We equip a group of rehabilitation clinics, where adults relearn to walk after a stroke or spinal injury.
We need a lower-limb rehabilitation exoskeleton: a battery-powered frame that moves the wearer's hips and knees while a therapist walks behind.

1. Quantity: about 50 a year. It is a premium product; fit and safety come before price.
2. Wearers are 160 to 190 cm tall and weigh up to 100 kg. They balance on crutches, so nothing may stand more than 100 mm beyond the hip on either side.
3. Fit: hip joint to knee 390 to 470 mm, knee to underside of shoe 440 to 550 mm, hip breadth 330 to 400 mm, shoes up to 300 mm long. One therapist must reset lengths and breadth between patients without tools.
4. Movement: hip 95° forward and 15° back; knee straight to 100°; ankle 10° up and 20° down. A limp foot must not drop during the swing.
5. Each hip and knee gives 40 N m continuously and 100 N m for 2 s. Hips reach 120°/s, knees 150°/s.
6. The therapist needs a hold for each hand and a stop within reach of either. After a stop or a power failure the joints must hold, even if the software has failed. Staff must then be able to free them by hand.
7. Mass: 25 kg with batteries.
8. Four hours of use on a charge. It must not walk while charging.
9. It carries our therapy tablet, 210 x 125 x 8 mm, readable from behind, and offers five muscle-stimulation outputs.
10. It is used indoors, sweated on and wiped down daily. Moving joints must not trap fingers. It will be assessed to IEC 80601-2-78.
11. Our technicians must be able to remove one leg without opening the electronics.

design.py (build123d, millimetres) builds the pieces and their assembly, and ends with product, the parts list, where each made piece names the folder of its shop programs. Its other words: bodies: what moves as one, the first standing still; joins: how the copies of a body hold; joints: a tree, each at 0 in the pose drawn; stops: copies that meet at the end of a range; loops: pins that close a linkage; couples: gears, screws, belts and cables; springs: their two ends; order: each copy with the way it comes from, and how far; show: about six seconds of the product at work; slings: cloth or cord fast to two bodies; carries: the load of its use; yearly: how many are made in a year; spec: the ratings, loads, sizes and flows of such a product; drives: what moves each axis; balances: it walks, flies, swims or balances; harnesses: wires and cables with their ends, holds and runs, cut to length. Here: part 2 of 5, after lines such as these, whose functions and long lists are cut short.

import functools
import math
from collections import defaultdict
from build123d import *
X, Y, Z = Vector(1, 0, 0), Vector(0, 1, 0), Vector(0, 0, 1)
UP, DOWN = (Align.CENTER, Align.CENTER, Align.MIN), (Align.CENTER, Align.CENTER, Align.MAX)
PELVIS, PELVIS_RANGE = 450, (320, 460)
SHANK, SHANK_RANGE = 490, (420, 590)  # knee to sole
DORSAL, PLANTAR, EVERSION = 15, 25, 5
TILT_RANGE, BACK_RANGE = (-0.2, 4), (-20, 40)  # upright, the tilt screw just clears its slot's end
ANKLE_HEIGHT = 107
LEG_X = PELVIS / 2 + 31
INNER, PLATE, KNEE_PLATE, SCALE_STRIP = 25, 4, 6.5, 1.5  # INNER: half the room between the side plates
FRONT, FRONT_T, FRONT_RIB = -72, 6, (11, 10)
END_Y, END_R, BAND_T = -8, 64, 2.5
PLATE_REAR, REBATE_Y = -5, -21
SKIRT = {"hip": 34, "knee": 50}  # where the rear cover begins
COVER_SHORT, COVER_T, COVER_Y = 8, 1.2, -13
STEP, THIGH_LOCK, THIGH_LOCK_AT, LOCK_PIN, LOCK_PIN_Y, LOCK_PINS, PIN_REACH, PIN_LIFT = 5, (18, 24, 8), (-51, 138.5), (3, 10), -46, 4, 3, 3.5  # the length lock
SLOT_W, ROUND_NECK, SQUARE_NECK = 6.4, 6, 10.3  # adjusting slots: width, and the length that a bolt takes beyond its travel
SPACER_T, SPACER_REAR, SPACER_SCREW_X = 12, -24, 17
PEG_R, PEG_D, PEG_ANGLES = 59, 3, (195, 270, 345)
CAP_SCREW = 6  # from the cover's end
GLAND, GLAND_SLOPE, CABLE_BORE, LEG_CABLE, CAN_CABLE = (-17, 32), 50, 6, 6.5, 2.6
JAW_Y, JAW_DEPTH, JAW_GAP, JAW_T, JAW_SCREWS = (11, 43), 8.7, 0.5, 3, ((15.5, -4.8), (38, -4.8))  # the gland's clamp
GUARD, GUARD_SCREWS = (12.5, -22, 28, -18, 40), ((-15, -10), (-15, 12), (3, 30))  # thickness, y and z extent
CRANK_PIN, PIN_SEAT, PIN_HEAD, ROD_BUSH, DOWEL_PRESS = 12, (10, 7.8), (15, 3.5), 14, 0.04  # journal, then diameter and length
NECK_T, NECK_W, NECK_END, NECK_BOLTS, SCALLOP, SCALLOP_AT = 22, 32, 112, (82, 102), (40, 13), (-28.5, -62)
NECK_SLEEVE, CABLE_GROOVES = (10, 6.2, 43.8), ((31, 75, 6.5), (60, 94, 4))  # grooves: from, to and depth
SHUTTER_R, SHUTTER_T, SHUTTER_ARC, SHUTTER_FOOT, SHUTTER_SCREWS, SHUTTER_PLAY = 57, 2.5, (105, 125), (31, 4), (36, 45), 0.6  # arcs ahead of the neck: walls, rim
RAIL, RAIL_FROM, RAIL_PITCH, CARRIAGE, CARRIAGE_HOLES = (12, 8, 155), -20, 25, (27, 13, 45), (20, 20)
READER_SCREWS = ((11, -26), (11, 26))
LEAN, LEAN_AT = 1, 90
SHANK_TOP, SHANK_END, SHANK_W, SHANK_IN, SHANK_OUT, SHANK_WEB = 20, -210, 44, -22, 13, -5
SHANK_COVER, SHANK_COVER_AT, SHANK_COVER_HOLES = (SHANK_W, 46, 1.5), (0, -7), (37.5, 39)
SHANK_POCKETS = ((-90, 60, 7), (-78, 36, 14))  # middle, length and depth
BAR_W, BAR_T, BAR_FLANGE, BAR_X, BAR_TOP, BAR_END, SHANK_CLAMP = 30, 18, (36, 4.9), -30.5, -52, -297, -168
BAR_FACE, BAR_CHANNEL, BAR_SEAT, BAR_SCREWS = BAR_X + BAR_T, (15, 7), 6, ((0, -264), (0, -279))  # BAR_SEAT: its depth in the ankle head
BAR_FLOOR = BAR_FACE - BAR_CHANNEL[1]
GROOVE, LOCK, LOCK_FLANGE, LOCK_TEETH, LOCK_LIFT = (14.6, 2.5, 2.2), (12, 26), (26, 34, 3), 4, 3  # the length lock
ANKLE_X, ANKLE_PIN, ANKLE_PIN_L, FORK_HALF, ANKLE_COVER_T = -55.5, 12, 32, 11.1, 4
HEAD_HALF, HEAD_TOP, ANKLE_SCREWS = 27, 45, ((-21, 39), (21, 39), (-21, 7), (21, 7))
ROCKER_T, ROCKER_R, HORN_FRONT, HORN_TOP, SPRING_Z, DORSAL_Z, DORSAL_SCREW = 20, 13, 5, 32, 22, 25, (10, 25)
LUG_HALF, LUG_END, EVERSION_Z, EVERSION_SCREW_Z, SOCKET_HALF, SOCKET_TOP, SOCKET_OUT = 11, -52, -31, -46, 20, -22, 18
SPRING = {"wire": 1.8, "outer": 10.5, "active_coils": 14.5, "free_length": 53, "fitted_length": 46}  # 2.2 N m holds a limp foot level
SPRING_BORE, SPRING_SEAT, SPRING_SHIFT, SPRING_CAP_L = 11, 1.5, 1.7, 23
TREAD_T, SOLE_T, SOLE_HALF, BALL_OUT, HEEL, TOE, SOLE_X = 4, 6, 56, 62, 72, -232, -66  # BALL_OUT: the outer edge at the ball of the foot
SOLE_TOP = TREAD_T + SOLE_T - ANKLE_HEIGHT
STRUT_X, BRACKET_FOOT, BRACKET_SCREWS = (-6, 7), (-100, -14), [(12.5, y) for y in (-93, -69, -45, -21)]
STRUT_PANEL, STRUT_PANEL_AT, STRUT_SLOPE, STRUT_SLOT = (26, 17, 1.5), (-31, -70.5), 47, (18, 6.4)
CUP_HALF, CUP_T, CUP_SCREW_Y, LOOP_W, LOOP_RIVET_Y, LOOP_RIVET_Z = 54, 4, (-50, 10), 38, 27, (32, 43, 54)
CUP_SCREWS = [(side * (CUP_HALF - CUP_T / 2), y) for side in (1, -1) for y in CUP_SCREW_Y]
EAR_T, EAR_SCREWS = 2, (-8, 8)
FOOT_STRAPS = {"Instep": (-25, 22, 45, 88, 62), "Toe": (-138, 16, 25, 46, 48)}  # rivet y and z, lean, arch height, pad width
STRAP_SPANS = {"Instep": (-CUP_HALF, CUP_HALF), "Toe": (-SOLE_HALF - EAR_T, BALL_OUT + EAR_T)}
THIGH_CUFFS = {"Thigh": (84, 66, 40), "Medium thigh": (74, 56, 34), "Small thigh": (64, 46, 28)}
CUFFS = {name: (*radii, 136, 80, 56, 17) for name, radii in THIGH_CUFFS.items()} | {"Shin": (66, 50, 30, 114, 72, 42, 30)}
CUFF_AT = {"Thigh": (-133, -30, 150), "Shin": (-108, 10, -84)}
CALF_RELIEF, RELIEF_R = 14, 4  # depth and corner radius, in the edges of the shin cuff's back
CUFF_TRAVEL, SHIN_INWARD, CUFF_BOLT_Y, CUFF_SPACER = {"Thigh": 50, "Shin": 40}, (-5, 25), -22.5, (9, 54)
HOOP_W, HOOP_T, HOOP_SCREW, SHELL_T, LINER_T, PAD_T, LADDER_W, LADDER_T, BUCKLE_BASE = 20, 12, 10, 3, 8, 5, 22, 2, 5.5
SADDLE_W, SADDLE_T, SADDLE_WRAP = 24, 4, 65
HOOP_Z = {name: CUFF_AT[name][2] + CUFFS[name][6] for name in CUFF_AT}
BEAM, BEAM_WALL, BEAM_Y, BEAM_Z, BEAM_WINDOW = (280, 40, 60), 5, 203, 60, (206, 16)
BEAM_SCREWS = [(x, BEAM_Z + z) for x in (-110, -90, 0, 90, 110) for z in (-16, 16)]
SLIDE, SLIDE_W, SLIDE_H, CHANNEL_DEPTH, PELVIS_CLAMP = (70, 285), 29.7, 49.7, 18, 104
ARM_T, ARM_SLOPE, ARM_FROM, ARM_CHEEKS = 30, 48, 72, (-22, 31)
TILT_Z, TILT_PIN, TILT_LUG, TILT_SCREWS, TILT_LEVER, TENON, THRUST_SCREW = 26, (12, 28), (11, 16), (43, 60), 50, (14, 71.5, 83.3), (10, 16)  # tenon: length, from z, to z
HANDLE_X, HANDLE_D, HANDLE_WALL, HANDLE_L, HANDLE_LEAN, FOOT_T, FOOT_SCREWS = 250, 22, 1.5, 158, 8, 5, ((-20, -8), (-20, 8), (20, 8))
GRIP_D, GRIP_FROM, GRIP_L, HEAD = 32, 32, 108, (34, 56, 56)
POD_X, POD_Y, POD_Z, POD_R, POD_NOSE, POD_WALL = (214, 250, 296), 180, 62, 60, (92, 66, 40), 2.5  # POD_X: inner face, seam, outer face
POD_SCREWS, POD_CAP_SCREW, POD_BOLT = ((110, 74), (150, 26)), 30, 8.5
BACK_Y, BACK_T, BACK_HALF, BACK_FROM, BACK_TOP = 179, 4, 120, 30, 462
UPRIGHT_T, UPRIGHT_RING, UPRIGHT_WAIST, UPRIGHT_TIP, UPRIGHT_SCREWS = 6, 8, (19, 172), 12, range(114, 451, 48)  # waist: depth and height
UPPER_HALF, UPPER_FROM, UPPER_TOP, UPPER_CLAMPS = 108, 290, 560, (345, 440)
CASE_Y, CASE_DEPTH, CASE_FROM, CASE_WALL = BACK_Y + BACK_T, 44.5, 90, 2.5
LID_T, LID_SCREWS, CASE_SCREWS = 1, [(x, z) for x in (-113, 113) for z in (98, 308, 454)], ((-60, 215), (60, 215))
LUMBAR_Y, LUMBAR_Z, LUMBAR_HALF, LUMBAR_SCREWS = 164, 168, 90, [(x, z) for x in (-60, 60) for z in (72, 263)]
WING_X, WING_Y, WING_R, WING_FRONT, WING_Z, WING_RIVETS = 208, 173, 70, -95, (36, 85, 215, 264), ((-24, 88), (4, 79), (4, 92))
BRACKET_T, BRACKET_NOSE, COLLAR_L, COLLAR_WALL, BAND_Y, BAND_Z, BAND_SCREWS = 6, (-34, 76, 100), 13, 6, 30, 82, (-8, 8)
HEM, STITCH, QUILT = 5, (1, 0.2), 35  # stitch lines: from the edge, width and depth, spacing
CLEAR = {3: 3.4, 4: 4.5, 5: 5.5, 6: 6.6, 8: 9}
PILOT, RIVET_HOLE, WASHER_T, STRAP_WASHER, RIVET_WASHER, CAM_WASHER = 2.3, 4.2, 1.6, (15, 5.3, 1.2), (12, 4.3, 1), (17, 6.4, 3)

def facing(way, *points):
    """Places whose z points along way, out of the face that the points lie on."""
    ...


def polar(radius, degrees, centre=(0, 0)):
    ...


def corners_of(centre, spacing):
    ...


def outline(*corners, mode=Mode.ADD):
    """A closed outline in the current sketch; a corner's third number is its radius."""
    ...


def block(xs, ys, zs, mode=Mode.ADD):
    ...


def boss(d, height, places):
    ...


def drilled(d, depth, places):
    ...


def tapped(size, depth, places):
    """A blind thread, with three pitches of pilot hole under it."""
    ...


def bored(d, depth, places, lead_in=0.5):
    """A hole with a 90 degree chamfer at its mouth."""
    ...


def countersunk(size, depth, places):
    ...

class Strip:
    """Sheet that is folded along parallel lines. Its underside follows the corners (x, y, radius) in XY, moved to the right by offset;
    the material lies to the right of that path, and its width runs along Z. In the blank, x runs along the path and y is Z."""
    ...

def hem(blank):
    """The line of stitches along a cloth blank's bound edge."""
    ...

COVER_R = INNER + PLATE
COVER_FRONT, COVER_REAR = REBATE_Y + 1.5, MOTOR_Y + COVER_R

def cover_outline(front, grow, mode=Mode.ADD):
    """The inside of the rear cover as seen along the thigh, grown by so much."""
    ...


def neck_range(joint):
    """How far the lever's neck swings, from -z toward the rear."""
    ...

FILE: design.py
def make_band(joint):
    """Closes the round end between the side plates, whose holes trap its pegs. The neck swings in its slot.
    The knee's slot ends in a ramp that skims the shutter, and lifts a finger out ahead of the neck."""
    half, skirt = INNER - 0.1, SKIRT[joint]
    pegs = [polar(PEG_R, a, (END_Y, 0)) for a in PEG_ANGLES]
    first, last = neck_range(joint)
    with BuildPart() as band:
        with BuildSketch(Plane.YZ):
            with Locations((END_Y, 0)):
                Circle(END_R)
                Circle(END_R - BAND_T, mode=Mode.SUBTRACT)
            outline((FRONT, -0.2), (0, -0.2), (0, skirt), (END_R, skirt), (END_R, 2 * END_R), (FRONT, 2 * END_R), mode=Mode.SUBTRACT)
            with Locations(*pegs):
                Circle(4.8)
        extrude(amount=half, both=True)
        with BuildSketch(Plane.XY.offset(skirt)):  # shelf under the rear cover's end
            cover_outline(23, COVER_T)
            Rectangle(2 * half, 4 * END_R, mode=Mode.INTERSECT)
            Rectangle(2 * END_R, 2 * (END_Y + math.sqrt((END_R - 1) ** 2 - skirt ** 2)), mode=Mode.SUBTRACT)
        extrude(amount=-2)
        with BuildSketch(Plane.YZ):
            outline((0, 0), *[polar(2 * END_R, first - 110 + k * (last - first + 42) / 4) for k in range(5)])
            outline((0, skirt - 4), (2 * END_R, skirt - 4), (2 * END_R, 2 * END_R), (0, 2 * END_R), mode=Mode.SUBTRACT)
        extrude(amount=NECK_T / 2 + 1, both=True, mode=Mode.SUBTRACT)
        if joint == "knee":
            lip, crest = first - 110, first - 130
            with BuildSketch(Plane.YZ):
                with Locations((END_Y, 0)):
                    Circle(END_R - 1)
                Circle(SHUTTER_R + SHUTTER_PLAY, mode=Mode.SUBTRACT)
                outline((0, 0), polar(2 * END_R, lip), polar(2 * END_R, crest - 3), mode=Mode.INTERSECT)
            extrude(amount=NECK_T / 2 + 1 + BAND_T, both=True)
            with BuildSketch(Plane.YZ):
                outline(polar(SHUTTER_R + 1.2, lip + 1), polar(END_R + 6, crest), polar(2 * END_R, crest), polar(2 * END_R, lip + 1))
            extrude(amount=NECK_T / 2 + 1, both=True, mode=Mode.SUBTRACT)
        for width, lift in ((RAIL[0], -0.5), (CARRIAGE[0], 2)):  # room for rail and carriage
            block((-width / 2 - 1, width / 2 + 1), (FRONT + FRONT_T + lift, 0), (RAIL_FROM - 1, 0), Mode.SUBTRACT)
        for side in (1, -1):
            boss(PEG_D, 3, facing(X * side, *[(side * half, *peg) for peg in pegs]))
    return band.part


GLAND_PLACE = Pos(*GLAND, 0) * Rot(-GLAND_SLOPE, 0, 0)


@functools.cache
def whole_end_cap():
    """Plugs the rear cover's end, with a slanted gland for the cable that spans the thigh's slide. Cap and jaw part along the gland's bore."""
    with BuildPart() as cap:
        with BuildSketch():
            cover_outline(PLATE_REAR + 0.3, -0.1)
            outline((0.2 - INNER, SPACER_REAR + 0.2), (INNER - 0.2, SPACER_REAR + 0.2), (INNER - 0.2, 0), (0.2 - INNER, 0))
        extrude(amount=-2)
        with BuildSketch():
            cover_outline(0, -0.1)
            cover_outline(0, -2, Mode.SUBTRACT)
        extrude(amount=-10)
        with BuildSketch():
            cover_outline(0, -1)
            outline((-END_R, JAW_Y[0]), (GLAND[0] + 9, JAW_Y[0]), (GLAND[0] + 9, JAW_Y[1]), (-END_R, JAW_Y[1]), mode=Mode.INTERSECT)
        extrude(amount=-JAW_DEPTH)
        with Locations(GLAND_PLACE * Pos(0, 0, -2)):
            Cylinder(CABLE_BORE / 2 + 2, 14)
            Cylinder(CABLE_BORE / 2, 34, mode=Mode.SUBTRACT)
        block((-4, 4), (COVER_REAR - 9, COVER_REAR - 1), (-10, 0))
        drilled(PILOT, 10, facing(Y, (0, COVER_REAR, -CAP_SCREW)))
    return cap.part


def make_end_cap():
    with BuildPart() as cap:
        add(whole_end_cap())
        block((-END_R, GLAND[0]), (JAW_Y[0] - 0.3, END_R), (-END_R, END_R), Mode.SUBTRACT)
        drilled(PILOT, 8, facing(-X, *[(GLAND[0], *at) for at in JAW_SCREWS]))
    return cap.part


def make_cable_jaw():
    """Two screws draw it toward the end cap, and squeeze the braided bundle from 6.5 to 6 across with 0.5 to spare"""
    face = GLAND[0] - JAW_GAP
    with BuildPart() as jaw:
        add(whole_end_cap())
        block((-END_R, face), (JAW_Y[0], END_R), (-END_R, END_R), Mode.INTERSECT)
        drilled(3.2, JAW_T, facing(X, *[(face, *at) for at in JAW_SCREWS]))
        drilled(5.9, COVER_R, facing(X, *[(face - JAW_T, *at) for at in JAW_SCREWS]))
    return jaw.part


def make_hip_guard(mirrored=False):
    """The box over the hip's outer pivot screw, with its rear lug."""
    face, (thick, front, rear, low, high) = INNER + PLATE, GUARD
    with BuildPart() as guard:
        with BuildSketch(Plane.YZ.offset(face)):
            outline((front, low, 4), (rear, low, 4), (rear, -8), (44, -8, 4), (62, 28, 4), (44, 46, 4), (rear, high), (front, high, 4))
        extrude(amount=thick)
        chamfer(guard.faces().sort_by(Axis.X)[-1].edges(), 1.5)
        block((face + thick - 4, face + thick), (rear, END_R), (low, END_R), Mode.SUBTRACT)
        block((face, face + COVER_T + 0.3), (-END_R, END_R), (SKIRT["hip"] - 0.5, END_R), Mode.SUBTRACT)
        bored(19, thick, facing(X, (face + thick, 0, 0)), 1)
        bored(7, thick, facing(X, (face + thick, *READER_SCREWS[1])))
        countersunk(3, thick, facing(X, *[(face + thick, *at) for at in GUARD_SCREWS]))
        if mirrored:
            mirror(about=Plane.YZ, mode=Mode.REPLACE)
    return guard.part


# ======================================================================== Shank, ankle and foot
LEAN_PLACE = Pos(0, 0, -LEAN_AT) * Rot(0, LEAN, 0)
ANKLE_PLACE = Pos(ANKLE_X, 0, ANKLE_HEIGHT - SHANK)
SHANK_BOLTS = [(LEAN_PLACE.inverse() * Pos(0, 0, -r)).position for r in NECK_BOLTS]
SHANK_TICKS = [SHANK_END + setting - SHANK for setting in range(SHANK_RANGE[0] + 35, SHANK_RANGE[1] + 1, STEP)]
SHANK_GROOVES = [SHANK_CLAMP + setting - SHANK - (LOCK_TEETH - 1) * STEP / 2 for setting in range(SHANK_RANGE[0], SHANK_RANGE[1] + LOCK_TEETH * STEP, STEP)]
SHANK_COVER_SCREWS, TICK_X = corners_of(SHANK_COVER_AT, SHANK_COVER_HOLES), (BAR_X - 1, BAR_X + 6)


def make_shank():
    """Clevis on the knee lever above, T-slot for the shank bar below. The slot's lips take the bar's prying, 2.8 kN at the longest setting."""
    half = SHANK_W / 2
    with BuildPart() as shank:
        with BuildSketch(Plane.XZ):
            outline((SHANK_IN, SHANK_TOP), (SHANK_IN, SHANK_END), (SHANK_WEB, SHANK_END, 4), (SHANK_WEB, -136, 20), (SHANK_OUT, -66, 20), (SHANK_OUT, SHANK_TOP, 4))
        extrude(amount=half, both=True)
        with BuildSketch(Plane.YZ):
            gap, floor = NECK_W / 2 + 0.05, LEAN_AT - NECK_END - 4
            outline((-gap, SHANK_TOP), (-gap, floor, 6.5), (gap, floor, 6.5), (gap, SHANK_TOP))
        extrude(amount=SHANK_W, both=True, mode=Mode.SUBTRACT)
        for inside, reach in ((SHANK_IN, BAR_W / 2 + 0.3), (BAR_FACE - BAR_FLANGE[1] - 0.1, BAR_FLANGE[0] / 2 + 0.05)):
            block((inside, BAR_FACE), (-reach, reach), (SHANK_END, SHANK_TOP), Mode.SUBTRACT)
        for middle, length, depth in SHANK_POCKETS:
            with BuildSketch(Plane.YZ.offset(BAR_FACE)):
                with Locations((0, middle)):
                    RectangleRounded(26, length, 6.5)
            extrude(amount=depth, mode=Mode.SUBTRACT)
        with BuildSketch(Plane.YZ.offset(BAR_FACE)):  # window for the lock block
            with Locations((0, SHANK_CLAMP)):
                RectangleRounded(LOCK[0] + 0.1, LOCK[1] + 0.1, 3.3)
        extrude(amount=BAR_T, mode=Mode.SUBTRACT)
        with Locations((SHANK_OUT, 0, HOOP_Z["Shin"])):  # keys the shin hoop
            Box(2 * SCALE_STRIP, SHANK_W, HOOP_W + 0.3, mode=Mode.SUBTRACT)
        tapped(6, 14, facing(X, (SHANK_OUT - SCALE_STRIP, 0, HOOP_Z["Shin"])))
        tapped(3, 6, facing(X, *[(SHANK_OUT, *at) for at in SHANK_COVER_SCREWS]))
        bored(NECK_SLEEVE[0], SHANK_W, facing(-Y, *[(at.X, -half, at.Z) for at in SHANK_BOLTS]), 0.3)
    return shank.part


def make_shank_cover():
    """Closes the clevis on the outside."""
    with BuildPart() as cover:
        with BuildSketch():
            RectangleRounded(*SHANK_COVER[:2], 3)
            with GridLocations(*SHANK_COVER_HOLES, 2, 2):
                Circle(1.6, mode=Mode.SUBTRACT)
        extrude(amount=SHANK_COVER[2])
    return cover.part


def make_lock_block():
    """Its square teeth carry the leg's load from the bar to the shank's window. They reach deeper than the cam's stroke, so they stay in
    until the lever is opened and unscrewed. Origin under the flange that the cam clamps"""
    web = SHANK_WEB - BAR_FLOOR
    with BuildPart() as lock:
        with BuildSketch():
            RectangleRounded(*LOCK_FLANGE[:2], 5)
        extrude(amount=LOCK_FLANGE[2])
        with BuildSketch():
            RectangleRounded(*LOCK, 3.5)
        extrude(amount=0.2 - web)
        with GridLocations(0, STEP, 1, LOCK_TEETH):
            Box(LOCK[0], GROOVE[1] - 0.1, web + GROOVE[2] - 0.2, align=DOWN)
        Hole(CLEAR[6] / 2)
    return lock.part


def make_shank_bar():
    """A flanged channel. The grooves for the steps of the length lie in its floor, on the neutral axis, so the faces that stance stretches are smooth:
    1245 N on one foot bend it with 100 MPa, and roll-over adds 55. Its section is"""
    high, low = (SHANK_CLAMP + setting - SHANK for setting in SHANK_RANGE[::-1])
    with BuildPart() as bar:
        with BuildSketch(Plane.YZ.offset(BAR_X)):
            with Locations((0, (BAR_TOP + BAR_END) / 2)):
                RectangleRounded(BAR_FLANGE[0], BAR_TOP - BAR_END, 5)
            with Locations((0, (high + low) / 2)):
                SlotOverall(high - low + SQUARE_NECK, SLOT_W, rotation=90, mode=Mode.SUBTRACT)
        extrude(amount=BAR_T)
        for side in (1, -1):
            block((BAR_X, BAR_FACE - BAR_FLANGE[1]), (side * BAR_W / 2, side * BAR_W), (BAR_END, BAR_TOP), Mode.SUBTRACT)
        block((BAR_FLOOR, BAR_FACE), (-BAR_CHANNEL[0] / 2, BAR_CHANNEL[0] / 2), (BAR_END, BAR_TOP), Mode.SUBTRACT)
        drilled(8.4, BAR_T, facing(X, *[(BAR_FLOOR, *at) for at in BAR_SCREWS]))
        with BuildSketch(Plane.YZ.offset(BAR_FLOOR)):
            with Locations(*[(0, z) for z in SHANK_GROOVES]):
                SlotOverall(*GROOVE[:2])
        extrude(amount=-GROOVE[2], mode=Mode.SUBTRACT)
        with BuildSketch(Plane.XZ.offset(BAR_W / 2), Plane.XZ.offset(-BAR_W / 2)):  # a scale on each edge, so that one faces forward on either leg; stance only presses this side
            with Locations(*[(sum(TICK_X) / 2, z) for z in SHANK_TICKS]):
                SlotCenterToCenter(TICK_X[1] - TICK_X[0], 1)
        extrude(amount=0.2, both=True, mode=Mode.SUBTRACT)
    return bar.part


def ankle_outline():
    outline((-HEAD_HALF, HEAD_TOP, 6), (-HEAD_HALF, 1, 8), (0, -20, 16), (HEAD_HALF, 1, 8), (HEAD_HALF, HEAD_TOP, 6))


def make_ankle_head(mirrored=False):
    """Houses the rocker. The pocket's front wall is the plantar stop; the slanted back takes up the shank's lean.
    The bar lies in a close groove, whose flanks take 140 N m of roll-over with 60 MPa, so its screws are only pulled."""
    leaning, rear, wide = ANKLE_PLACE.inverse() * LEAN_PLACE, ROCKER_R + 2, HEAD_HALF + 1
    wall = [(-(HORN_FRONT + z * math.sin(math.radians(PLANTAR))) / math.cos(math.radians(PLANTAR)), z) for z in (13, HORN_TOP + 2)]
    with BuildPart() as head:
        with BuildSketch(Plane.YZ.offset(-FORK_HALF)):
            ankle_outline()
        extrude(amount=HEAD_TOP)
        split(bisect_by=Plane(leaning * Location(Plane.YZ.offset(BAR_X + BAR_SEAT))), keep=Keep.BOTTOM)
        with Locations(leaning * Pos(BAR_X + BAR_T / 2, 0, BAR_END)):
            Box(BAR_T, BAR_W + 0.04, 4 * HEAD_TOP, mode=Mode.SUBTRACT)
        with BuildSketch(Plane.YZ):
            outline((-wide, -wide), (wide, -wide), (wide, 0), (rear, 0), (rear, HORN_TOP + 2, 4.2), (*wall[1], 4.2), wall[0], (-17, 0), (-wide, 0))
        extrude(amount=FORK_HALF, both=True, mode=Mode.SUBTRACT)
        bored(ANKLE_PIN - DOWEL_PRESS, HEAD_HALF, facing(-X, (FORK_HALF, 0, 0)), 0.3)
        tapped(4, 10, facing(-X, *[(-FORK_HALF, *at) for at in ANKLE_SCREWS]))
        drilled(8, 12, [leaning * place for place in facing(X, *[(BAR_X, *at) for at in BAR_SCREWS])])
        drilled(14, 16, facing(-Y, (0, -HEAD_HALF, SPRING_Z)))  # M14 x 1
        drilled(DORSAL_SCREW[0], 16, facing(Y, (0, HEAD_HALF, DORSAL_Z)))
        if mirrored:
            mirror(about=Plane.YZ, mode=Mode.REPLACE)
    return head.part


def make_ankle_cover():
    with BuildPart() as cover:
        with BuildSketch():
            ankle_outline()
            Circle(ANKLE_PIN / 2 + 0.025, mode=Mode.SUBTRACT)
        extrude(amount=ANKLE_COVER_T)
        countersunk(4, ANKLE_COVER_T, facing(Z, *[(*at, ANKLE_COVER_T) for at in ANKLE_SCREWS]))
    return cover.part


def make_ankle_rocker():
    """The spring presses on the front of its horn. The slanted back meets the dorsal stop flat; 140 N m of roll-over bend the horn with 95 MPa."""
    back = (ROCKER_R - HORN_TOP * math.sin(math.radians(DORSAL))) / math.cos(math.radians(DORSAL))
    with BuildPart() as rocker:
        with BuildSketch(Plane.YZ) as shape:
            Circle(ROCKER_R)
            Rectangle(2 * LUG_HALF, -LUG_END, align=(Align.CENTER, Align.MAX))
            outline((-HORN_FRONT, 0), polar(ROCKER_R, DORSAL), (back, HORN_TOP, 2), (-HORN_FRONT, HORN_TOP, 2))
            fillet([shape.vertices().sort_by_distance((*at, 0))[0] for at in ((-HORN_FRONT, 12), (-LUG_HALF, -7), (LUG_HALF, -7))], 5.5)
        extrude(amount=ROCKER_T / 2, both=True)
        fillet(rocker.edges().filter_by(Axis.X).group_by(Axis.Z)[0], 4)
        for side in (1, -1):
            bored(ANKLE_PIN + 2, ROCKER_T, facing(X * side, (side * ROCKER_T / 2, 0, 0)))
        drilled(8.1, 2 * LUG_HALF, facing(-Y, (0, -LUG_HALF, EVERSION_Z)))
        drilled(SPRING_BORE, SPRING_SEAT + 1, facing(-Y, (0, -HORN_FRONT - 1, SPRING_Z)))
    return rocker.part


def make_spring_cap():
    """Screws into the ankle head by M14 x 1; origin in its shoulder."""
    bore, floor = SPRING_BORE / 2, SPRING["fitted_length"] + HORN_FRONT - SPRING_SEAT - SPRING_SHIFT - HEAD_HALF
    with BuildPart() as cap:
        with BuildSketch(Plane.XZ):
            outline((0, SPRING_CAP_L), (8, SPRING_CAP_L), (9, SPRING_CAP_L - 1), (9, 0), (6.3, 0), (6.3, -2), (7, -2),
                    (7, -6.3), (6.3, -7), (bore, -7), (bore, floor), (0, floor))
        revolve(axis=Axis.Z)
        for side in (1, -1):  # spanner flats
            block((side * 7.5, side * 9), (-9, 9), (SPRING_CAP_L - 7, SPRING_CAP_L), Mode.SUBTRACT)
    return cap.part


def make_foot_bracket(mirrored=False):
    """Its socket clamps the rocker's lug. Below the pivot the outer wall, or the set screw in it, bears on the lug, so the wearer's weight
    can't tip the foot inward; the gap above the pivot closes at full eversion."""
    gap, half, (front, rear), deck = LUG_HALF + 0.05, ROCKER_T / 2, BRACKET_FOOT, SOLE_TOP + 8
    wall = (half + (SOCKET_TOP - EVERSION_Z) * math.sin(math.radians(EVERSION))) / math.cos(math.radians(EVERSION))
    with BuildPart() as bracket:
        with BuildSketch(Plane.YZ.offset(-half)):
            outline((-SOCKET_HALF, SOCKET_TOP, 4), (-SOCKET_HALF, LUG_END - 8, 10), (SOCKET_HALF, LUG_END - 8, 14), (SOCKET_HALF, SOCKET_TOP, 4))
        extrude(amount=half + SOCKET_OUT)
        with BuildSketch(Plane.YZ.offset(STRUT_X[0])):
            outline((-SOCKET_HALF, EVERSION_Z), (-SOCKET_HALF, -42, 6), (-54, -78, 20), (front, deck), (front, SOLE_TOP), (rear, SOLE_TOP),
                    (rear, -80, 12), (0, LUG_END - 8, 6), (5, LUG_END - 8), (5, EVERSION_Z))
        extrude(amount=STRUT_X[1] - STRUT_X[0])
        with BuildSketch(Plane.YZ.offset(STRUT_X[1])):  # raised panel
            with Locations(STRUT_PANEL_AT):
                RectangleRounded(*STRUT_PANEL[:2], 3, rotation=STRUT_SLOPE)
                SlotOverall(*STRUT_SLOT, rotation=STRUT_SLOPE, mode=Mode.SUBTRACT)
        extrude(amount=STRUT_PANEL[2])
        block((STRUT_X[0], SOCKET_OUT), BRACKET_FOOT, (SOLE_TOP, deck))
        with BuildSketch(Plane.YZ):
            outline((-gap, 0), (-gap, LUG_END - 1.5, 3.3), (gap, LUG_END - 1.5, 3.3), (gap, 0))
        extrude(amount=half, both=True, mode=Mode.SUBTRACT)
        with BuildSketch(Plane.YZ):
            outline((-gap, 0), (-gap, EVERSION_Z - 4, 3.3), (gap, EVERSION_Z - 4, 3.3), (gap, 0))
        extrude(amount=wall, mode=Mode.SUBTRACT)
        drilled(8.1, SOCKET_HALF, facing(-Y, (0, -SOCKET_HALF, EVERSION_Z)))
        drilled(8, SOCKET_HALF, facing(Y, (0, SOCKET_HALF, EVERSION_Z)) + facing(X, (SOCKET_OUT, 0, EVERSION_SCREW_Z)))
        drilled(5, deck - SOLE_TOP, facing(-Z, *[(*at, SOLE_TOP) for at in BRACKET_SCREWS]))
        if mirrored:
            mirror(about=Plane.YZ, mode=Mode.REPLACE)
    return bracket.part


SOLE_PATH = ((HEEL, 0), (-172, 0, 80), (TOE, 12))
TREAD, SOLE = Strip(TREAD_T, *SOLE_PATH), Strip(SOLE_T, *SOLE_PATH, offset=TREAD_T)


def sole_outline(length):
    """From the heel forward, with the tab that the foot bracket stands on."""
    tab, first, last = SOCKET_OUT + 3 - SOLE_X, HEEL - BRACKET_FOOT[1] - 5, HEEL - BRACKET_FOOT[0] + 5
    outline((0, -SOLE_HALF, 55), (length, -SOLE_HALF, 50), (length, BALL_OUT, 50), (last + 14, BALL_OUT, 12), (last, tab, 8),
            (first, tab, 8), (first - 16, SOLE_HALF, 12), (0, SOLE_HALF, 55))


def make_sole_plate(mirrored=False):
    """Wearer and robot on the ball of one foot, 1245 N, bend it with 160 MPa."""
    with BuildPart() as plate:
        with BuildSketch(mode=Mode.PRIVATE) as blank:
            sole_outline(SOLE.length)
            with Locations(*[(HEEL - y, x) for x, y in CUP_SCREWS]):
                Circle(CLEAR[3] / 2, mode=Mode.SUBTRACT)
        SOLE.fold(blank.sketch)
        countersunk(5, SOLE_T, facing(-Y, *[(y, TREAD_T, x - SOLE_X) for x, y in BRACKET_SCREWS]))
        for edge in (-SOLE_HALF, BALL_OUT):
            tapped(3, 9, facing(Z * edge, *[(FOOT_STRAPS["Toe"][0] + y, TREAD_T + SOLE_T / 2, edge) for y in EAR_SCREWS]))
        if mirrored:
            mirror(about=Plane.XY, mode=Mode.REPLACE)
    return plate.part


def make_tread(mirrored=False):
    with BuildPart() as tread:
        with BuildSketch(mode=Mode.PRIVATE) as blank:
            sole_outline(TREAD.length)
            with Locations(*[(HEEL - y, math.copysign(SOLE_HALF, x)) for x, y in CUP_SCREWS]):  # room for the heel cheeks' screws
                SlotOverall(17, 9, rotation=90, mode=Mode.SUBTRACT)
        TREAD.fold(blank.sketch)
        if mirrored:
            mirror(about=Plane.XY, mode=Mode.REPLACE)
    return tread.part


def make_heel_cheek():
    """One on each side takes the instep strap and the heel loop. Origin on the sole plate."""
    front, rear = CUP_SCREW_Y[0] - 8, LOOP_RIVET_Y + 6
    with BuildPart() as cheek:
        with BuildSketch(Plane.YZ):
            outline((front, 0), (20, 0), (rear, 22, 6), (rear, 62, 5), (8, 58, 40), (-38, 36, 20), (front, 14, 8))
        extrude(amount=CUP_T / 2, both=True)
        boss(7.6, 11.5, facing(Z, *[(0, y) for y in CUP_SCREW_Y]))
        drilled(PILOT, 10, facing(-Z, *[(0, y) for y in CUP_SCREW_Y]))
        drilled(RIVET_HOLE, CUP_T, facing(X, (CUP_T / 2, *FOOT_STRAPS["Instep"][:2]), *[(CUP_T / 2, LOOP_RIVET_Y, z) for z in LOOP_RIVET_Z]))
    return cheek.part


LOOP_HALF, LOOP_LAP = CUP_HALF - CUP_T - LADDER_T, 10
HEEL_LOOP = Strip(LADDER_T, (LOOP_HALF, LOOP_RIVET_Y - LOOP_LAP), (LOOP_HALF, HEEL - 4, 35), (-LOOP_HALF, HEEL - 4, 35), (-LOOP_HALF, LOOP_RIVET_Y - LOOP_LAP))


def make_heel_loop():
    return make_band_piece(HEEL_LOOP, LOOP_W, 5, [LOOP_LAP, HEEL_LOOP.length - LOOP_LAP], [z - LOOP_RIVET_Z[1] for z in LOOP_RIVET_Z])


def make_toe_ear():
    """Screwed to the sole plate's edge, so that the whole width is left to the shoe. Origin level with the plate's top."""
    height = FOOT_STRAPS["Toe"][1]
    with BuildPart() as ear:
        with BuildSketch():
            outline((-12, -SOLE_T - 1, 2), (12, -SOLE_T - 1, 2), (12, height + 8, 10), (-12, height + 8, 10))
            with Locations((0, height)):
                Circle(RIVET_HOLE / 2, mode=Mode.SUBTRACT)
            with Locations(*[(y, -SOLE_T / 2) for y in EAR_SCREWS]):
                Circle(CLEAR[3] / 2, mode=Mode.SUBTRACT)
        extrude(amount=EAR_T)
    return ear.part


# ======================================================================== Straps and cuffs
@functools.cache
def foot_strips(name):
    """Tongue, ladder and pad of a foot strap. The tongue carries the buckle, and the ladder runs through it."""
    arch, half = FOOT_STRAPS[name][3], (STRAP_SPANS[name][1] - STRAP_SPANS[name][0]) / 2
    over = arch + LADDER_T + BUCKLE_BASE
    return (Strip(LADDER_T, (half, -10), (half, arch, 36), (-15, arch)), Strip(LADDER_T, (half, -10), (half, over, 36), (-55, over)),
            Strip(PAD_T, (48, arch - 24), (30, arch, 24), (-30, arch, 24), (-48, arch - 24), offset=-PAD_T))


@functools.cache
def cuff_strips(name):
    """Shell, liner, ladder and front pad of a cuff. Origin in its middle; the leg frame lies at +x."""
    r, corner, small = CUFFS[name][:3]
    knuckle = r * math.tan(math.radians(22.5))

    def diagonal(out, along):
        return tuple(Vector(r + out, -along).rotate(Axis.Z, -45))[:2]

    shell = ((-r, corner - r + 4), (-r, r, corner), (r, r, corner), (r, -knuckle, small), diagonal(0, 11))
    turn = (knuckle + BUCKLE_BASE * math.sqrt(2), -r, small - 14)
    return (Strip(SHELL_T, *shell), Strip(LINER_T, *shell, offset=SHELL_T), Strip(LADDER_T, (-r, 10), (-r, -r, corner - 12), turn, diagonal(BUCKLE_BASE, -34)),
            Strip(PAD_T, (-r, corner - r + 2), (-r, -r, corner - 12), turn, diagonal(BUCKLE_BASE, 14), offset=-PAD_T))


@functools.cache
def hoop_strip(name):
    """The hoop runs back along the leg frame, then inward behind the cuff. The second value is the run to its slot's middle."""
    x, y, _ = CUFF_AT[name]
    inside, clamp, nose, radius = (-INNER - KNEE_PLATE - HOOP_T, CUFF_BOLT_Y, 40, 32) if name == "Thigh" else (SHANK_OUT - SCALE_STRIP, 0, 32, 34)
    rear = y + CUFFS[name][0]
    return Strip(HOOP_T, (inside, clamp - nose), (inside, rear, radius), (x - 2 * HOOP_SCREW - SHIN_INWARD[1] * (name == "Shin"), rear)), nose


def make_hoop(name):
    """Milled from plate: 400 N on a thigh cuff bend it with 150 MPa at the slot, 600 N on a shin cuff with 230.
    The thigh hoop has a pair of holes for each size of cuff."""
    strip, slot = hoop_strip(name)
    with BuildPart() as hoop:
        with BuildSketch(mode=Mode.PRIVATE) as blank:
            Rectangle(strip.length, HOOP_W, align=(Align.MIN, Align.CENTER))
            with Locations((slot, 0)):
                SlotOverall(CUFF_TRAVEL[name] + (SQUARE_NECK if name == "Thigh" else ROUND_NECK), SLOT_W, mode=Mode.SUBTRACT)
            if name == "Thigh":
                with Locations(*[(strip.length - k * HOOP_SCREW, 0) for k in range(1, len(THIGH_CUFFS) + 3)]):
                    Circle(CLEAR[4] / 2, mode=Mode.SUBTRACT)
            else:
                travel = SHIN_INWARD[1] - SHIN_INWARD[0]
                with Locations((strip.length - 2 * HOOP_SCREW - travel / 2, 0)):
                    SlotOverall(2 * HOOP_SCREW + travel + 4, CLEAR[4], mode=Mode.SUBTRACT)
        strip.fold(blank.sketch)
        fillet([edge for axis in (Axis.X, Axis.Y) for edge in hoop.edges().filter_by(Axis.Z).group_by(axis)[0]], 3)
    return hoop.part


@functools.cache
def saddle_strip(name):
    r, corner = CUFFS[name][:2]
    setback = corner * math.tan(math.radians(SADDLE_WRAP / 2))
    bend = r - corner + setback
    x, y = polar(setback + 1.5, -SADDLE_WRAP, (bend, r))
    return Strip(SADDLE_T, (-x, y), (-bend, r, corner), (bend, r, corner), (x, y), offset=SHELL_T)


def make_cuff_saddle(name):
    """Lies under the liner, midway between the straps, and reaches round the shell's bends; the hoop's screws go into its stem.
    With 400 N on a thigh cuff or 600 N on a shin cuff the shell bears 20 MPa, and the saddle 210"""
    strip = saddle_strip(name)
    start, end, _ = strip.flats[1]
    top = CUFFS[name][6] + HOOP_W / 2
    with BuildPart() as saddle:
        with BuildSketch(mode=Mode.PRIVATE) as blank:
            RectangleRounded(strip.length, SADDLE_W, 1.2, align=(Align.MIN, Align.CENTER))
            outline((start + 0.5, 0), (end - 0.5, 0), (end - 0.5, top, 5), (start + 0.5, top, 5))
            with Locations(*[at for at in cuff_screws(name, strip) if at[1] > 0]):
                Circle(2, mode=Mode.SUBTRACT)
        strip.fold(blank.sketch)
    return saddle.part


def cuff_outline(name, strip, margin):
    """A cuff's blank: a wide back, and two ears that carry the buckles."""
    height, spacing, ear = CUFFS[name][3:6]
    RectangleRounded(strip.length, height + 2 * margin, 8, align=(Align.MIN, Align.CENTER))
    with Locations((strip.length, 0)):
        SlotOverall(2 * (strip.length - strip.middle(2) + 12), spacing - ear - 2 * margin, mode=Mode.SUBTRACT)
    if name == "Shin":  # the back clears the thigh cuff when the knee is fully bent
        width = strip.flats[2][0] - strip.flats[0][1] + RELIEF_R + 2 * CALF_RELIEF
        with Locations((strip.middle(1), 0)), PolarLocations(height / 2 + margin, 2, 90):
            Trapezoid(width, CALF_RELIEF, 45, rotation=90, align=(Align.CENTER, Align.MIN), mode=Mode.SUBTRACT)
        fillet(vertices(Select.LAST), RELIEF_R)


def cuff_screws(name, strip):
    return [(strip.middle(1) + x, z) for x in (-HOOP_SCREW, HOOP_SCREW) for z in (-CUFFS[name][6], CUFFS[name][6])]


def make_cuff_shell(name):
    strip, (r, corner), spacing = cuff_strips(name)[0], CUFFS[name][:2], CUFFS[name][4]
    with BuildPart() as shell:
        with BuildSketch(mode=Mode.PRIVATE) as blank:
            cuff_outline(name, strip, 0)
            with Locations(*cuff_screws(name, strip)):
                Circle(CLEAR[4] / 2, mode=Mode.SUBTRACT)
            with Locations(*[(run, z) for run in (r - corner - 4, strip.length - 11) for z in (-spacing / 2, spacing / 2)]):
                Circle(RIVET_HOLE / 2, mode=Mode.SUBTRACT)
        strip.fold(blank.sketch)
    return shell.part


def make_cuff_liner(name):
    strip = cuff_strips(name)[1]
    with BuildPart() as liner:
        with BuildSketch(mode=Mode.PRIVATE) as blank:
            cuff_outline(name, strip, 3)
        strip.fold(blank.sketch)
    return liner.part


def make_band_piece(strip, width, radius, holes=(), rows=(0,), d=RIVET_HOLE, hemmed=False):
    """A strap or pad of one width, with round corners and rivet holes."""
    with BuildPart() as strap:
        with BuildSketch(mode=Mode.PRIVATE) as blank:
            RectangleRounded(strip.length, width, radius, align=(Align.MIN, Align.CENTER))
            for run in holes:
                with Locations(*[(run, across) for across in rows]):
                    Circle(d / 2, mode=Mode.SUBTRACT)
        strip.fold(blank.sketch)
        if hemmed:
            strip.fold(hem(blank.sketch), (-1, STITCH[1]), Mode.SUBTRACT)
    return strap.part


def make_tongue(name):
    strip = foot_strips(name)[0]
    return make_band_piece(strip, LADDER_W + 4, 8, [10, strip.length - 15])


def make_strap_pad(name):
    sizes = (cuff_strips(name)[3], CUFFS[name][5], 4) if name in CUFFS else (foot_strips(name)[2], FOOT_STRAPS[name][4], 17)
    return make_band_piece(*sizes, hemmed=True)


# ======================================================================== Pelvis
SLIDE_FRONT, SLIDE_REAR, SLIDE_TOP = BEAM_Y - SLIDE_W / 2, BEAM_Y + SLIDE_W / 2, BEAM_Z + SLIDE_H / 2
PELVIS_TRAVEL = [(width - PELVIS) / 2 for width in PELVIS_RANGE]
PELVIS_TICKS = [BEAM[0] / 2 - (width - PELVIS) / 2 for width in range(PELVIS_RANGE[0], PELVIS_RANGE[1] + 1, 10)]
HANDLE_PLACE = Pos(0, BEAM_Y, SLIDE_TOP + FOOT_T) * Rot(HANDLE_LEAN, 0, 0)
THRUST_AT = (SLIDE_FRONT + 9, TILT_Z + TILT_LEVER)
NECK_PLACE = Rot(-ARM_SLOPE, 0, 0)  # z along the hip lever's neck


def make_pelvic_beam():
    """Stock tube 60 x 40 x 5, its bore as extruded; the slides are milled 0.3 under it. The cables rise through its window; the slots in its back end the slides' travel."""
    length, depth, height = BEAM
    with BuildPart() as beam:
        with BuildSketch(Plane.YZ):
            Rectangle(depth, height)
            Rectangle(depth - 2 * BEAM_WALL, height - 2 * BEAM_WALL, mode=Mode.SUBTRACT)
        extrude(amount=length / 2, both=True)
        with BuildSketch(Plane.XY.offset(height / 2)):
            RectangleRounded(*BEAM_WINDOW, 6)
        extrude(amount=-BEAM_WALL, mode=Mode.SUBTRACT)
        with BuildSketch(Plane.XZ.offset(-depth / 2)):
            with GridLocations(2 * PELVIS_CLAMP + sum(PELVIS_TRAVEL), 0, 2, 1):
                SlotOverall(PELVIS_TRAVEL[1] - PELVIS_TRAVEL[0] + ROUND_NECK, SLOT_W)
        extrude(amount=BEAM_WALL, mode=Mode.SUBTRACT)
        drilled(4, BEAM_WALL, facing(-Y, *[(x, -depth / 2, z - BEAM_Z) for x, z in BEAM_SCREWS]))
        drilled(CLEAR[5], BEAM_WALL, facing(-Y, *[(x, -depth / 2, z - BEAM_Z) for x, z in LUMBAR_SCREWS if z < CASE_FROM]))  # room for screw tips
    return beam.part


def make_pelvic_slide(mirrored=False):
    """Runs in the beam, with the cables in its channel. The hip arm tilts about a pin in its lug, and the wearer's weight presses the arm's tenon
    on a thrust screw in its end: 256 N m in single stance put 5.1 kN on each. Origin on the beam's axis."""
    front, top, pivot, (lug_r, lug_depth) = -SLIDE_W / 2, SLIDE_H / 2, TILT_Z - BEAM_Z, TILT_LUG
    inward, outward = ((TILT_SCREWS[1] - TILT_Z) * math.sin(math.radians(tilt)) for tilt in TILT_RANGE)
    with BuildPart() as slide:
        with BuildSketch(Plane.XZ):
            outline((SLIDE[0], -top, 1.5), (LEG_X - lug_r, -top, 5.5), (LEG_X - lug_r, pivot - lug_r, 10), (LEG_X + lug_r, pivot - lug_r, 10), (LEG_X + lug_r, -top, 10),
                    (SLIDE[1], -7, 3), (SLIDE[1], top, 1.5), (SLIDE[0], top, 1.5))
            with Locations((LEG_X + (inward + outward) / 2, TILT_SCREWS[1] - BEAM_Z)):  # its ends are those of the tilt
                SlotOverall(8 + outward - inward, 8.5, mode=Mode.SUBTRACT)
        extrude(amount=SLIDE_W / 2, both=True)
        block((WING_X, SLIDE[1]), (front + lug_depth, -front), (pivot - lug_r, -top), Mode.SUBTRACT)
        with BuildSketch(Plane.XZ.offset(front), Plane.XZ.offset(-front)):  # rebates clear the corners of the beam's bore
            with Locations((SLIDE[0], top + 7.5), (SLIDE[0], -top - 7.5)):
                SlotCenterToCenter(2 * (WING_X - SLIDE[0]), 17)
        extrude(amount=1, both=True, mode=Mode.SUBTRACT)
        with BuildSketch(Plane.XZ.offset(-front)):  # channel
            edge = [(SLIDE[0] + 6, 20, 6), (196, 20, 6), (206, 15, 6), (226, 15, 6)]
            outline(*[(x, -z, r) for x, z, r in edge], *edge[::-1])
        extrude(amount=-CHANNEL_DEPTH, mode=Mode.SUBTRACT)
        with BuildSketch():  # the cables' way up, open to the end so that they go into the beam ahead of the slide
            with Locations((SLIDE[0], -3)):
                RectangleRounded(56, 12, 5.5)
        extrude(amount=top, mode=Mode.SUBTRACT)
        with BuildSketch(Plane.XY.offset(TENON[1] - 5 - BEAM_Z)):  # notch for the tenon
            with Locations((LEG_X + 0.5, front)):
                RectangleRounded(ARM_T + 8, 2 * (TENON[0] + 4), 4.2)
        extrude(amount=top, mode=Mode.SUBTRACT)
        drilled(6, SLIDE_W, facing(Y, (PELVIS_CLAMP, -front, 0)))
        bored(TILT_PIN[0] + 0.05, lug_depth, facing(-Y, (LEG_X, front, pivot)))
        drilled(11, SLIDE_W, facing(Y, (LEG_X, -front, TILT_SCREWS[0] - BEAM_Z)))
        drilled(THRUST_SCREW[0], THRUST_SCREW[1], facing(X, (SLIDE[1], THRUST_AT[0] - BEAM_Y, THRUST_AT[1] - BEAM_Z)))
        tapped(5, 9, facing(Z, *[(HANDLE_X + x, y, top) for x, y in FOOT_SCREWS]))
        tapped(4, 9, facing(X, *[(SLIDE[1], y, 0) for y in (-POD_BOLT, POD_BOLT)]))
        with BuildSketch(Plane.XZ.offset(front)):
            with Locations(*[(x, 0) for x in PELVIS_TICKS]):
                SlotCenterToCenter(5, 1, rotation=90)
        extrude(amount=0.2, mode=Mode.SUBTRACT)
        if mirrored:
            mirror(about=Plane.YZ, mode=Mode.REPLACE)
    return slide.part


def collar_outline(play=0):
    with Locations((BEAM_Y, BEAM_Z)):
        RectangleRounded(SLIDE_W + 2 * (COLLAR_WALL + play), SLIDE_H + 2 * (COLLAR_WALL + play), COLLAR_WALL)


COLLAR_SCREWS = facing(Y, *[(WING_X + 4, SLIDE_REAR + COLLAR_WALL, BEAM_Z + z) for z in (-12, 12)])


def make_corset_bracket(mirrored=False):
    """Brings the seat band's load and the corset wing to the slide"""
    root = SLIDE_FRONT - COLLAR_WALL
    with BuildPart() as bracket:
        with BuildSketch(Plane.YZ.offset(WING_X)):
            collar_outline()
        extrude(amount=COLLAR_L)
        block((WING_X, WING_X + COLLAR_L), (root, BEAM_Y), (BEAM_Z - 16, BEAM_Z + 16), Mode.SUBTRACT)  # the cables leave here
        with BuildSketch(Plane.YZ.offset(WING_X)):
            (nose, chin, brow), top, low = BRACKET_NOSE, SLIDE_TOP + COLLAR_WALL, SLIDE_TOP - SLIDE_H - COLLAR_WALL
            outline((nose, chin, 8), (110, 56, 100), (root, low), (BEAM_Y, low), (BEAM_Y, top), (root, top), (nose, brow, 8))
        extrude(amount=BRACKET_T)
        with BuildSketch(Plane.YZ.offset(WING_X)):
            with Locations((BEAM_Y, BEAM_Z)):
                Rectangle(SLIDE_W + 0.15, SLIDE_H + 0.15)
                with GridLocations(SLIDE_W - 4, SLIDE_H - 4, 2, 2):  # corner reliefs
                    Circle(3.3)
        extrude(amount=COLLAR_L, mode=Mode.SUBTRACT)
        drilled(5, BRACKET_T, facing(-X, *[(WING_X, BAND_Y, BAND_Z + z) for z in BAND_SCREWS]))
        drilled(RIVET_HOLE, BRACKET_T, facing(-X, *[(WING_X, *at) for at in WING_RIVETS]))
        drilled(4, COLLAR_WALL, COLLAR_SCREWS)
        if mirrored:
            mirror(about=Plane.YZ, mode=Mode.REPLACE)
    return bracket.part

def make_hip_arm():
    """From the hip lever's neck to the tilt face on the slide, into whose notch its tenon reaches. Origin on the hip axis."""
    def along(r, below, *radius):
        return (*tuple((NECK_PLACE * Pos(0, below, r)).position)[1:], *radius)

    gap, floor, low, (front, rear), (reach, under, top) = NECK_W / 2 + 0.05, NECK_END + 1, TILT_Z - TILT_LUG[0], ARM_CHEEKS, TENON
    bolts = [NECK_PLACE * place for place in facing(-Y, *[(0, front, r) for r in NECK_BOLTS])]
    with BuildPart() as arm:
        with BuildSketch(Plane.YZ):
            outline(along(ARM_FROM, front, 2), along(ARM_FROM, -gap), along(floor, -gap, 5.5), along(floor, gap, 5.5), along(ARM_FROM, gap), along(ARM_FROM, rear, 3),
                    along(116, rear, 12), (163, 35, 12), (171, low, 8), (SLIDE_FRONT, low), (SLIDE_FRONT, under, 4.2), (SLIDE_FRONT + reach, under, 1), (SLIDE_FRONT + reach, top, 1),
                    (172, top, 30), along(124, front, 20))
            outline((126, 58, 5.5), (158, 50, 5.5), (158, 74, 5.5), (126, 80, 5.5), mode=Mode.SUBTRACT)
        extrude(amount=ARM_T / 2, both=True)
        drilled(14, ARM_T, facing(X, (ARM_T / 2, *POD_SCREWS[0])))  # the cover's post passes here
        bored(TILT_PIN[0] - DOWEL_PRESS, 26, facing(Y, (0, SLIDE_FRONT, TILT_Z)))
        tapped(8, 16, facing(Y, *[(0, SLIDE_FRONT, z) for z in TILT_SCREWS]))
        bored(NECK_SLEEVE[0], -2 * front, bolts, 0.3)
        with Locations(*[bolt * Pos(0, 0, 2 * front) for bolt in bolts]):  # the drill's point
            Cone(0, NECK_SLEEVE[0] / 2, 0.3 * NECK_SLEEVE[0], align=DOWN, mode=Mode.SUBTRACT)
        drilled(6, rear - front, bolts)
    return arm.part


@functools.cache
def pod_body(inset):
    """The teardrop cover over hip arm and slide, or the room inside it."""
    *nose, nose_r = POD_NOSE
    heading = math.degrees(math.atan2(nose[1] - POD_Z, nose[0] - POD_Y))
    spread = math.degrees(math.acos((POD_R - nose_r) / math.dist(nose, (POD_Y, POD_Z))))
    with BuildPart() as pod:
        with BuildSketch(Plane.YZ.offset(POD_X[0] + inset)):
            ends = [((POD_Y, POD_Z), POD_R - inset), (tuple(nose), nose_r - inset)]
            for centre, r in ends:
                with Locations(centre):
                    Circle(r)
            outline(*[polar(r, heading + spread, centre) for centre, r in ends], *[polar(r, heading - spread, centre) for centre, r in ends[::-1]])
        extrude(amount=POD_X[2] - POD_X[0] - 2 * inset)
        fillet(pod.faces().sort_by(Axis.X)[-1].edges(), 14 - inset)
        fillet(pod.faces().sort_by(Axis.X)[0].edges(), 4 - inset)
    return pod.part


def pod_openings():
    """Room for the thigh's round end, the arm and the handle."""
    drilled(2 * (ARM_FROM + 6), 90, facing(X, (POD_X[0] + 94, 0, 0)))
    with Locations(Pos(LEG_X, 0, 0) * NECK_PLACE * Pos(-1, 0.5, 0)):
        Box(ARM_T + 16, 67, 110, align=UP, mode=Mode.SUBTRACT)
    drilled(HANDLE_D + 1, 40, [Pos(HANDLE_X, 0, 0) * HANDLE_PLACE * Pos(0, 0, 45)])


def make_inner_arm_cover(mirrored=False):
    """Sits on the collar of the corset bracket."""
    inner, seam, outer = POD_X
    with BuildPart() as cover:
        add(pod_body(0))
        add(pod_body(POD_WALL), mode=Mode.SUBTRACT)
        split(bisect_by=Plane.YZ.offset(seam), keep=Keep.BOTTOM)
        with BuildSketch(Plane.YZ.offset(inner)):
            collar_outline(0.3)
        extrude(amount=COLLAR_L, mode=Mode.SUBTRACT)
        boss(8, outer - inner - 16, facing(X, *[(inner + 1, *at) for at in POD_SCREWS]))
        drilled(PILOT, 9, facing(X, *[(outer - 15, *at) for at in POD_SCREWS]))
        pod_openings()
        if mirrored:
            mirror(about=Plane.YZ, mode=Mode.REPLACE)
    return cover.part


def make_outer_arm_cover(mirrored=False):
    _, seam, outer = POD_X
    bolts = [(BEAM_Y + y, BEAM_Z) for y in (-POD_BOLT, POD_BOLT)]
    cap_screws = [(POD_Y, POD_Z + z) for z in (-POD_CAP_SCREW, POD_CAP_SCREW)]
    with BuildPart() as cover:
        add(pod_body(0))
        add(pod_body(POD_WALL), mode=Mode.SUBTRACT)
        split(bisect_by=Plane.YZ.offset(seam))
        for points, floor, size in ((POD_SCREWS, outer - 15, 3), (bolts, SLIDE[1], 4)):
            boss(2 * size + 4, outer - 1 - floor, facing(X, *[(floor, *at) for at in points]))
            drilled(2 * size + 0.4, outer - floor - 2.5, facing(X, *[(outer, *at) for at in points]))
            drilled(CLEAR[size], outer - floor, facing(X, *[(outer, *at) for at in points]))
        boss(8, 8, facing(-X, *[(outer - 1, *at) for at in cap_screws]))
        drilled(PILOT, 9, facing(X, *[(outer, *at) for at in cap_screws]))
        drilled(10, 12, facing(Y, *[(LEG_X, POD_Y + POD_R + 2, z) for z in TILT_SCREWS]))  # a key reaches the tilt screws
        drilled(8, POD_WALL, facing(X, (outer, *THRUST_AT)))  # and, under the cap, the thrust screw
        pod_openings()
        if mirrored:
            mirror(about=Plane.YZ, mode=Mode.REPLACE)
    return cover.part


def make_arm_cap():
    """The round cap with a finger slot on the arm cover."""
    with BuildPart() as cap:
        with BuildSketch(Plane.XZ):
            outline((0, 0), (49, 0), (47, 12, 4), (40, 12), (39, 10), (38, 10), (37, 12), (0, 12))
        revolve(axis=Axis.Z)
        with BuildSketch():
            Circle(43)
            Rectangle(22, 90, mode=Mode.SUBTRACT)
        extrude(amount=7.5, mode=Mode.SUBTRACT)
        with BuildSketch(Plane.XY.offset(2.5)):
            SlotOverall(72, 15, rotation=90)
        extrude(amount=10, mode=Mode.SUBTRACT)
        drilled(CLEAR[3], 3, facing(Z, *[(0, y, 2.5) for y in (-POD_CAP_SCREW, POD_CAP_SCREW)]))
    return cap.part


def make_handle_foot():
    """Bridges the slide's notch. Turned over, it serves the other side"""
    with BuildPart() as foot:
        with BuildSketch():
            RectangleRounded(52, SLIDE_W - 0.6, 5)
            Circle(HANDLE_D / 2 - 3, mode=Mode.SUBTRACT)
            with Locations(*FOOT_SCREWS):
                Circle(CLEAR[5] / 2, mode=Mode.SUBTRACT)
        extrude(amount=FOOT_T / 2, both=True)
    return foot.part


WIRE_HOLE, HEAD_SCREW = (9, 14), HANDLE_L - 9  # the wires' way out: diameter and height


def make_handle_tube():
    """TIG-welded to its foot at the mitred end."""
    with BuildPart() as tube:
        with BuildSketch(Plane.XY.offset(HANDLE_L)):
            Circle(HANDLE_D / 2)
            Circle(HANDLE_D / 2 - HANDLE_WALL, mode=Mode.SUBTRACT)
        extrude(amount=-HANDLE_L - 5)
        split(bisect_by=Plane(Rot(-HANDLE_LEAN, 0, 0)))
        drilled(WIRE_HOLE[0], 6, facing(-Y, (0, -HANDLE_D / 2, WIRE_HOLE[1])))
        drilled(PILOT, 4, facing(-Y, (0, -HANDLE_D / 2, HEAD_SCREW)))
    return tube.part


HEAD_FROM = GRIP_FROM + GRIP_L
STOP_Z, BUTTONS, HEAD_LID_SCREWS = 38, ((-14, 46), (-14, 32)), ((-10, -21),)


def make_handle_head(mirrored=False):
    """Takes the stop button at the rear and two command buttons on the outside. Origin on the grip's end."""
    width, depth, height = HEAD
    socket = HANDLE_L - HEAD_FROM
    with BuildPart() as head:
        with BuildSketch():
            RectangleRounded(GRIP_D - 2, GRIP_D - 2, 13)
        with BuildSketch(Plane.XY.offset(socket + 2)) as top:
            RectangleRounded(width, depth, 7)
        loft()
        extrude(top.sketch, amount=height - socket - 2)
        with BuildSketch(Plane.XY.offset(height)):
            RectangleRounded(width - 4, depth - 4, 5)
            with Locations(*HEAD_LID_SCREWS):
                Circle(5.5, mode=Mode.SUBTRACT)
        extrude(amount=socket + 3 - height, mode=Mode.SUBTRACT)
        bored(HANDLE_D + 0.3, socket, facing(-Z, (0, 0, 0)))
        drilled(HANDLE_D - 4, socket + 4, facing(-Z, (0, 0, 0)))
        drilled(16.2, 3, facing(Y, (0, depth / 2, STOP_Z)))
        drilled(8.2, 3, facing(X, *[(width / 2, *at) for at in BUTTONS]))
        drilled(PILOT, 9, facing(Z, *[(*at, height) for at in HEAD_LID_SCREWS]))
        drilled(6.4, depth / 2 - 16, facing(-Y, (0, -depth / 2, HEAD_SCREW - HEAD_FROM)))
        drilled(CLEAR[3], depth / 2, facing(-Y, (0, -depth / 2, HEAD_SCREW - HEAD_FROM)))
        if mirrored:
            mirror(about=Plane.YZ, mode=Mode.REPLACE)
    return head.part


def make_handle_lid(mirrored=False):
    width, depth, _ = HEAD
    with BuildPart() as lid:
        with BuildSketch():
            RectangleRounded(width, depth, 7)
        extrude(amount=4)
        fillet(lid.faces().sort_by(Axis.Z)[-1].edges(), 3)
        with BuildSketch():  # spigot
            RectangleRounded(width - 4.4, depth - 4.4, 5)
            with Locations(*HEAD_LID_SCREWS):
                Circle(6, mode=Mode.SUBTRACT)
        extrude(amount=-1.5)
        drilled(6.2, 2, facing(Z, *[(*at, 4) for at in HEAD_LID_SCREWS]))
        drilled(CLEAR[3], 4, facing(Z, *[(*at, 4) for at in HEAD_LID_SCREWS]))
        if mirrored:
            mirror(about=Plane.YZ, mode=Mode.REPLACE)
    return lid.part


# ======================================================================== Back. Plates lie in XY, seen from the front.
UPRIGHT_X, RING_TOP = BACK_HALF + UPRIGHT_T / 2 + 0.2, BEAM_Z + BEAM[2] / 2 + UPRIGHT_RING


def make_back_plate():
    """A ladder between the uprights. Its top rung takes the pull of the shoulder straps."""
    wide = UPRIGHT_X + UPRIGHT_T / 2 + 1
    edge = [(BACK_HALF, BACK_FROM, 6), (BACK_HALF, RING_TOP + 2, 1), (wide, RING_TOP + 2, 3), (wide, BACK_TOP, 4)]
    with BuildPart() as plate:
        with BuildSketch():
            outline(*edge, *[(-x, *rest) for x, *rest in edge[::-1]])
            for side in (1, -1):
                for low, high, outer in ((38, 62, 78), (98, 205, 102), (225, 253, 88), (296, 380, 102)):  # lightening windows
                    outline(*[(side * x, z, 10) for x, z in ((14, low), (outer, low), (outer, high), (14, high))], mode=Mode.SUBTRACT)
                with Locations(*[(side * UPRIGHT_X, z) for z in UPRIGHT_SCREWS]):
                    Circle(1.6, mode=Mode.SUBTRACT)
            with Locations(*LID_SCREWS, *CASE_SCREWS, *LUMBAR_SCREWS):
                Circle(2, mode=Mode.SUBTRACT)
            with Locations(*[(0, z) for z in UPPER_CLAMPS]):
                Circle(CLEAR[6] / 2, mode=Mode.SUBTRACT)
        extrude(amount=BACK_T)
        countersunk(4, BACK_T, facing(Z, *[(*at, BACK_T) for at in BEAM_SCREWS]))
    return plate.part


def make_upright():
    """A flange on each edge of the back plate, whose eye closes round the pelvic beam. Both hips at 100 N m bend its waist with 90 MPa"""
    front, rear, low = CASE_Y - UPRIGHT_RING, BEAM_Y + BEAM[1] / 2 + UPRIGHT_RING, 2 * BEAM_Z - RING_TOP
    with BuildPart() as upright:
        with BuildSketch(Plane.YZ):
            outline((front, low, 6), (rear, low, 6), (rear, RING_TOP, 12), (CASE_Y + UPRIGHT_WAIST[0], UPRIGHT_WAIST[1], 40), (CASE_Y + UPRIGHT_TIP, BACK_TOP - 4, 6),
                    (CASE_Y, BACK_TOP - 4), (CASE_Y, RING_TOP + 1, 1), (front, RING_TOP + 1, 6))
            with Locations((BEAM_Y, BEAM_Z)):
                Rectangle(BEAM[1] + 0.3, BEAM[2] + 0.3, mode=Mode.SUBTRACT)
                with GridLocations(BEAM[1] - 1, BEAM[2] - 1, 2, 2):  # corner reliefs
                    Circle(1.5, mode=Mode.SUBTRACT)
        extrude(amount=UPRIGHT_T / 2, both=True)
        tapped(3, 7, facing(-Y, *[(0, CASE_Y, z) for z in UPRIGHT_SCREWS]))
    return upright.part


BACK_TICKS = [BACK_TOP - rise for rise in range(BACK_RANGE[0], BACK_RANGE[1] + 1, 10)]  # wearers of 160 to 190 cm, read at the back plate's top
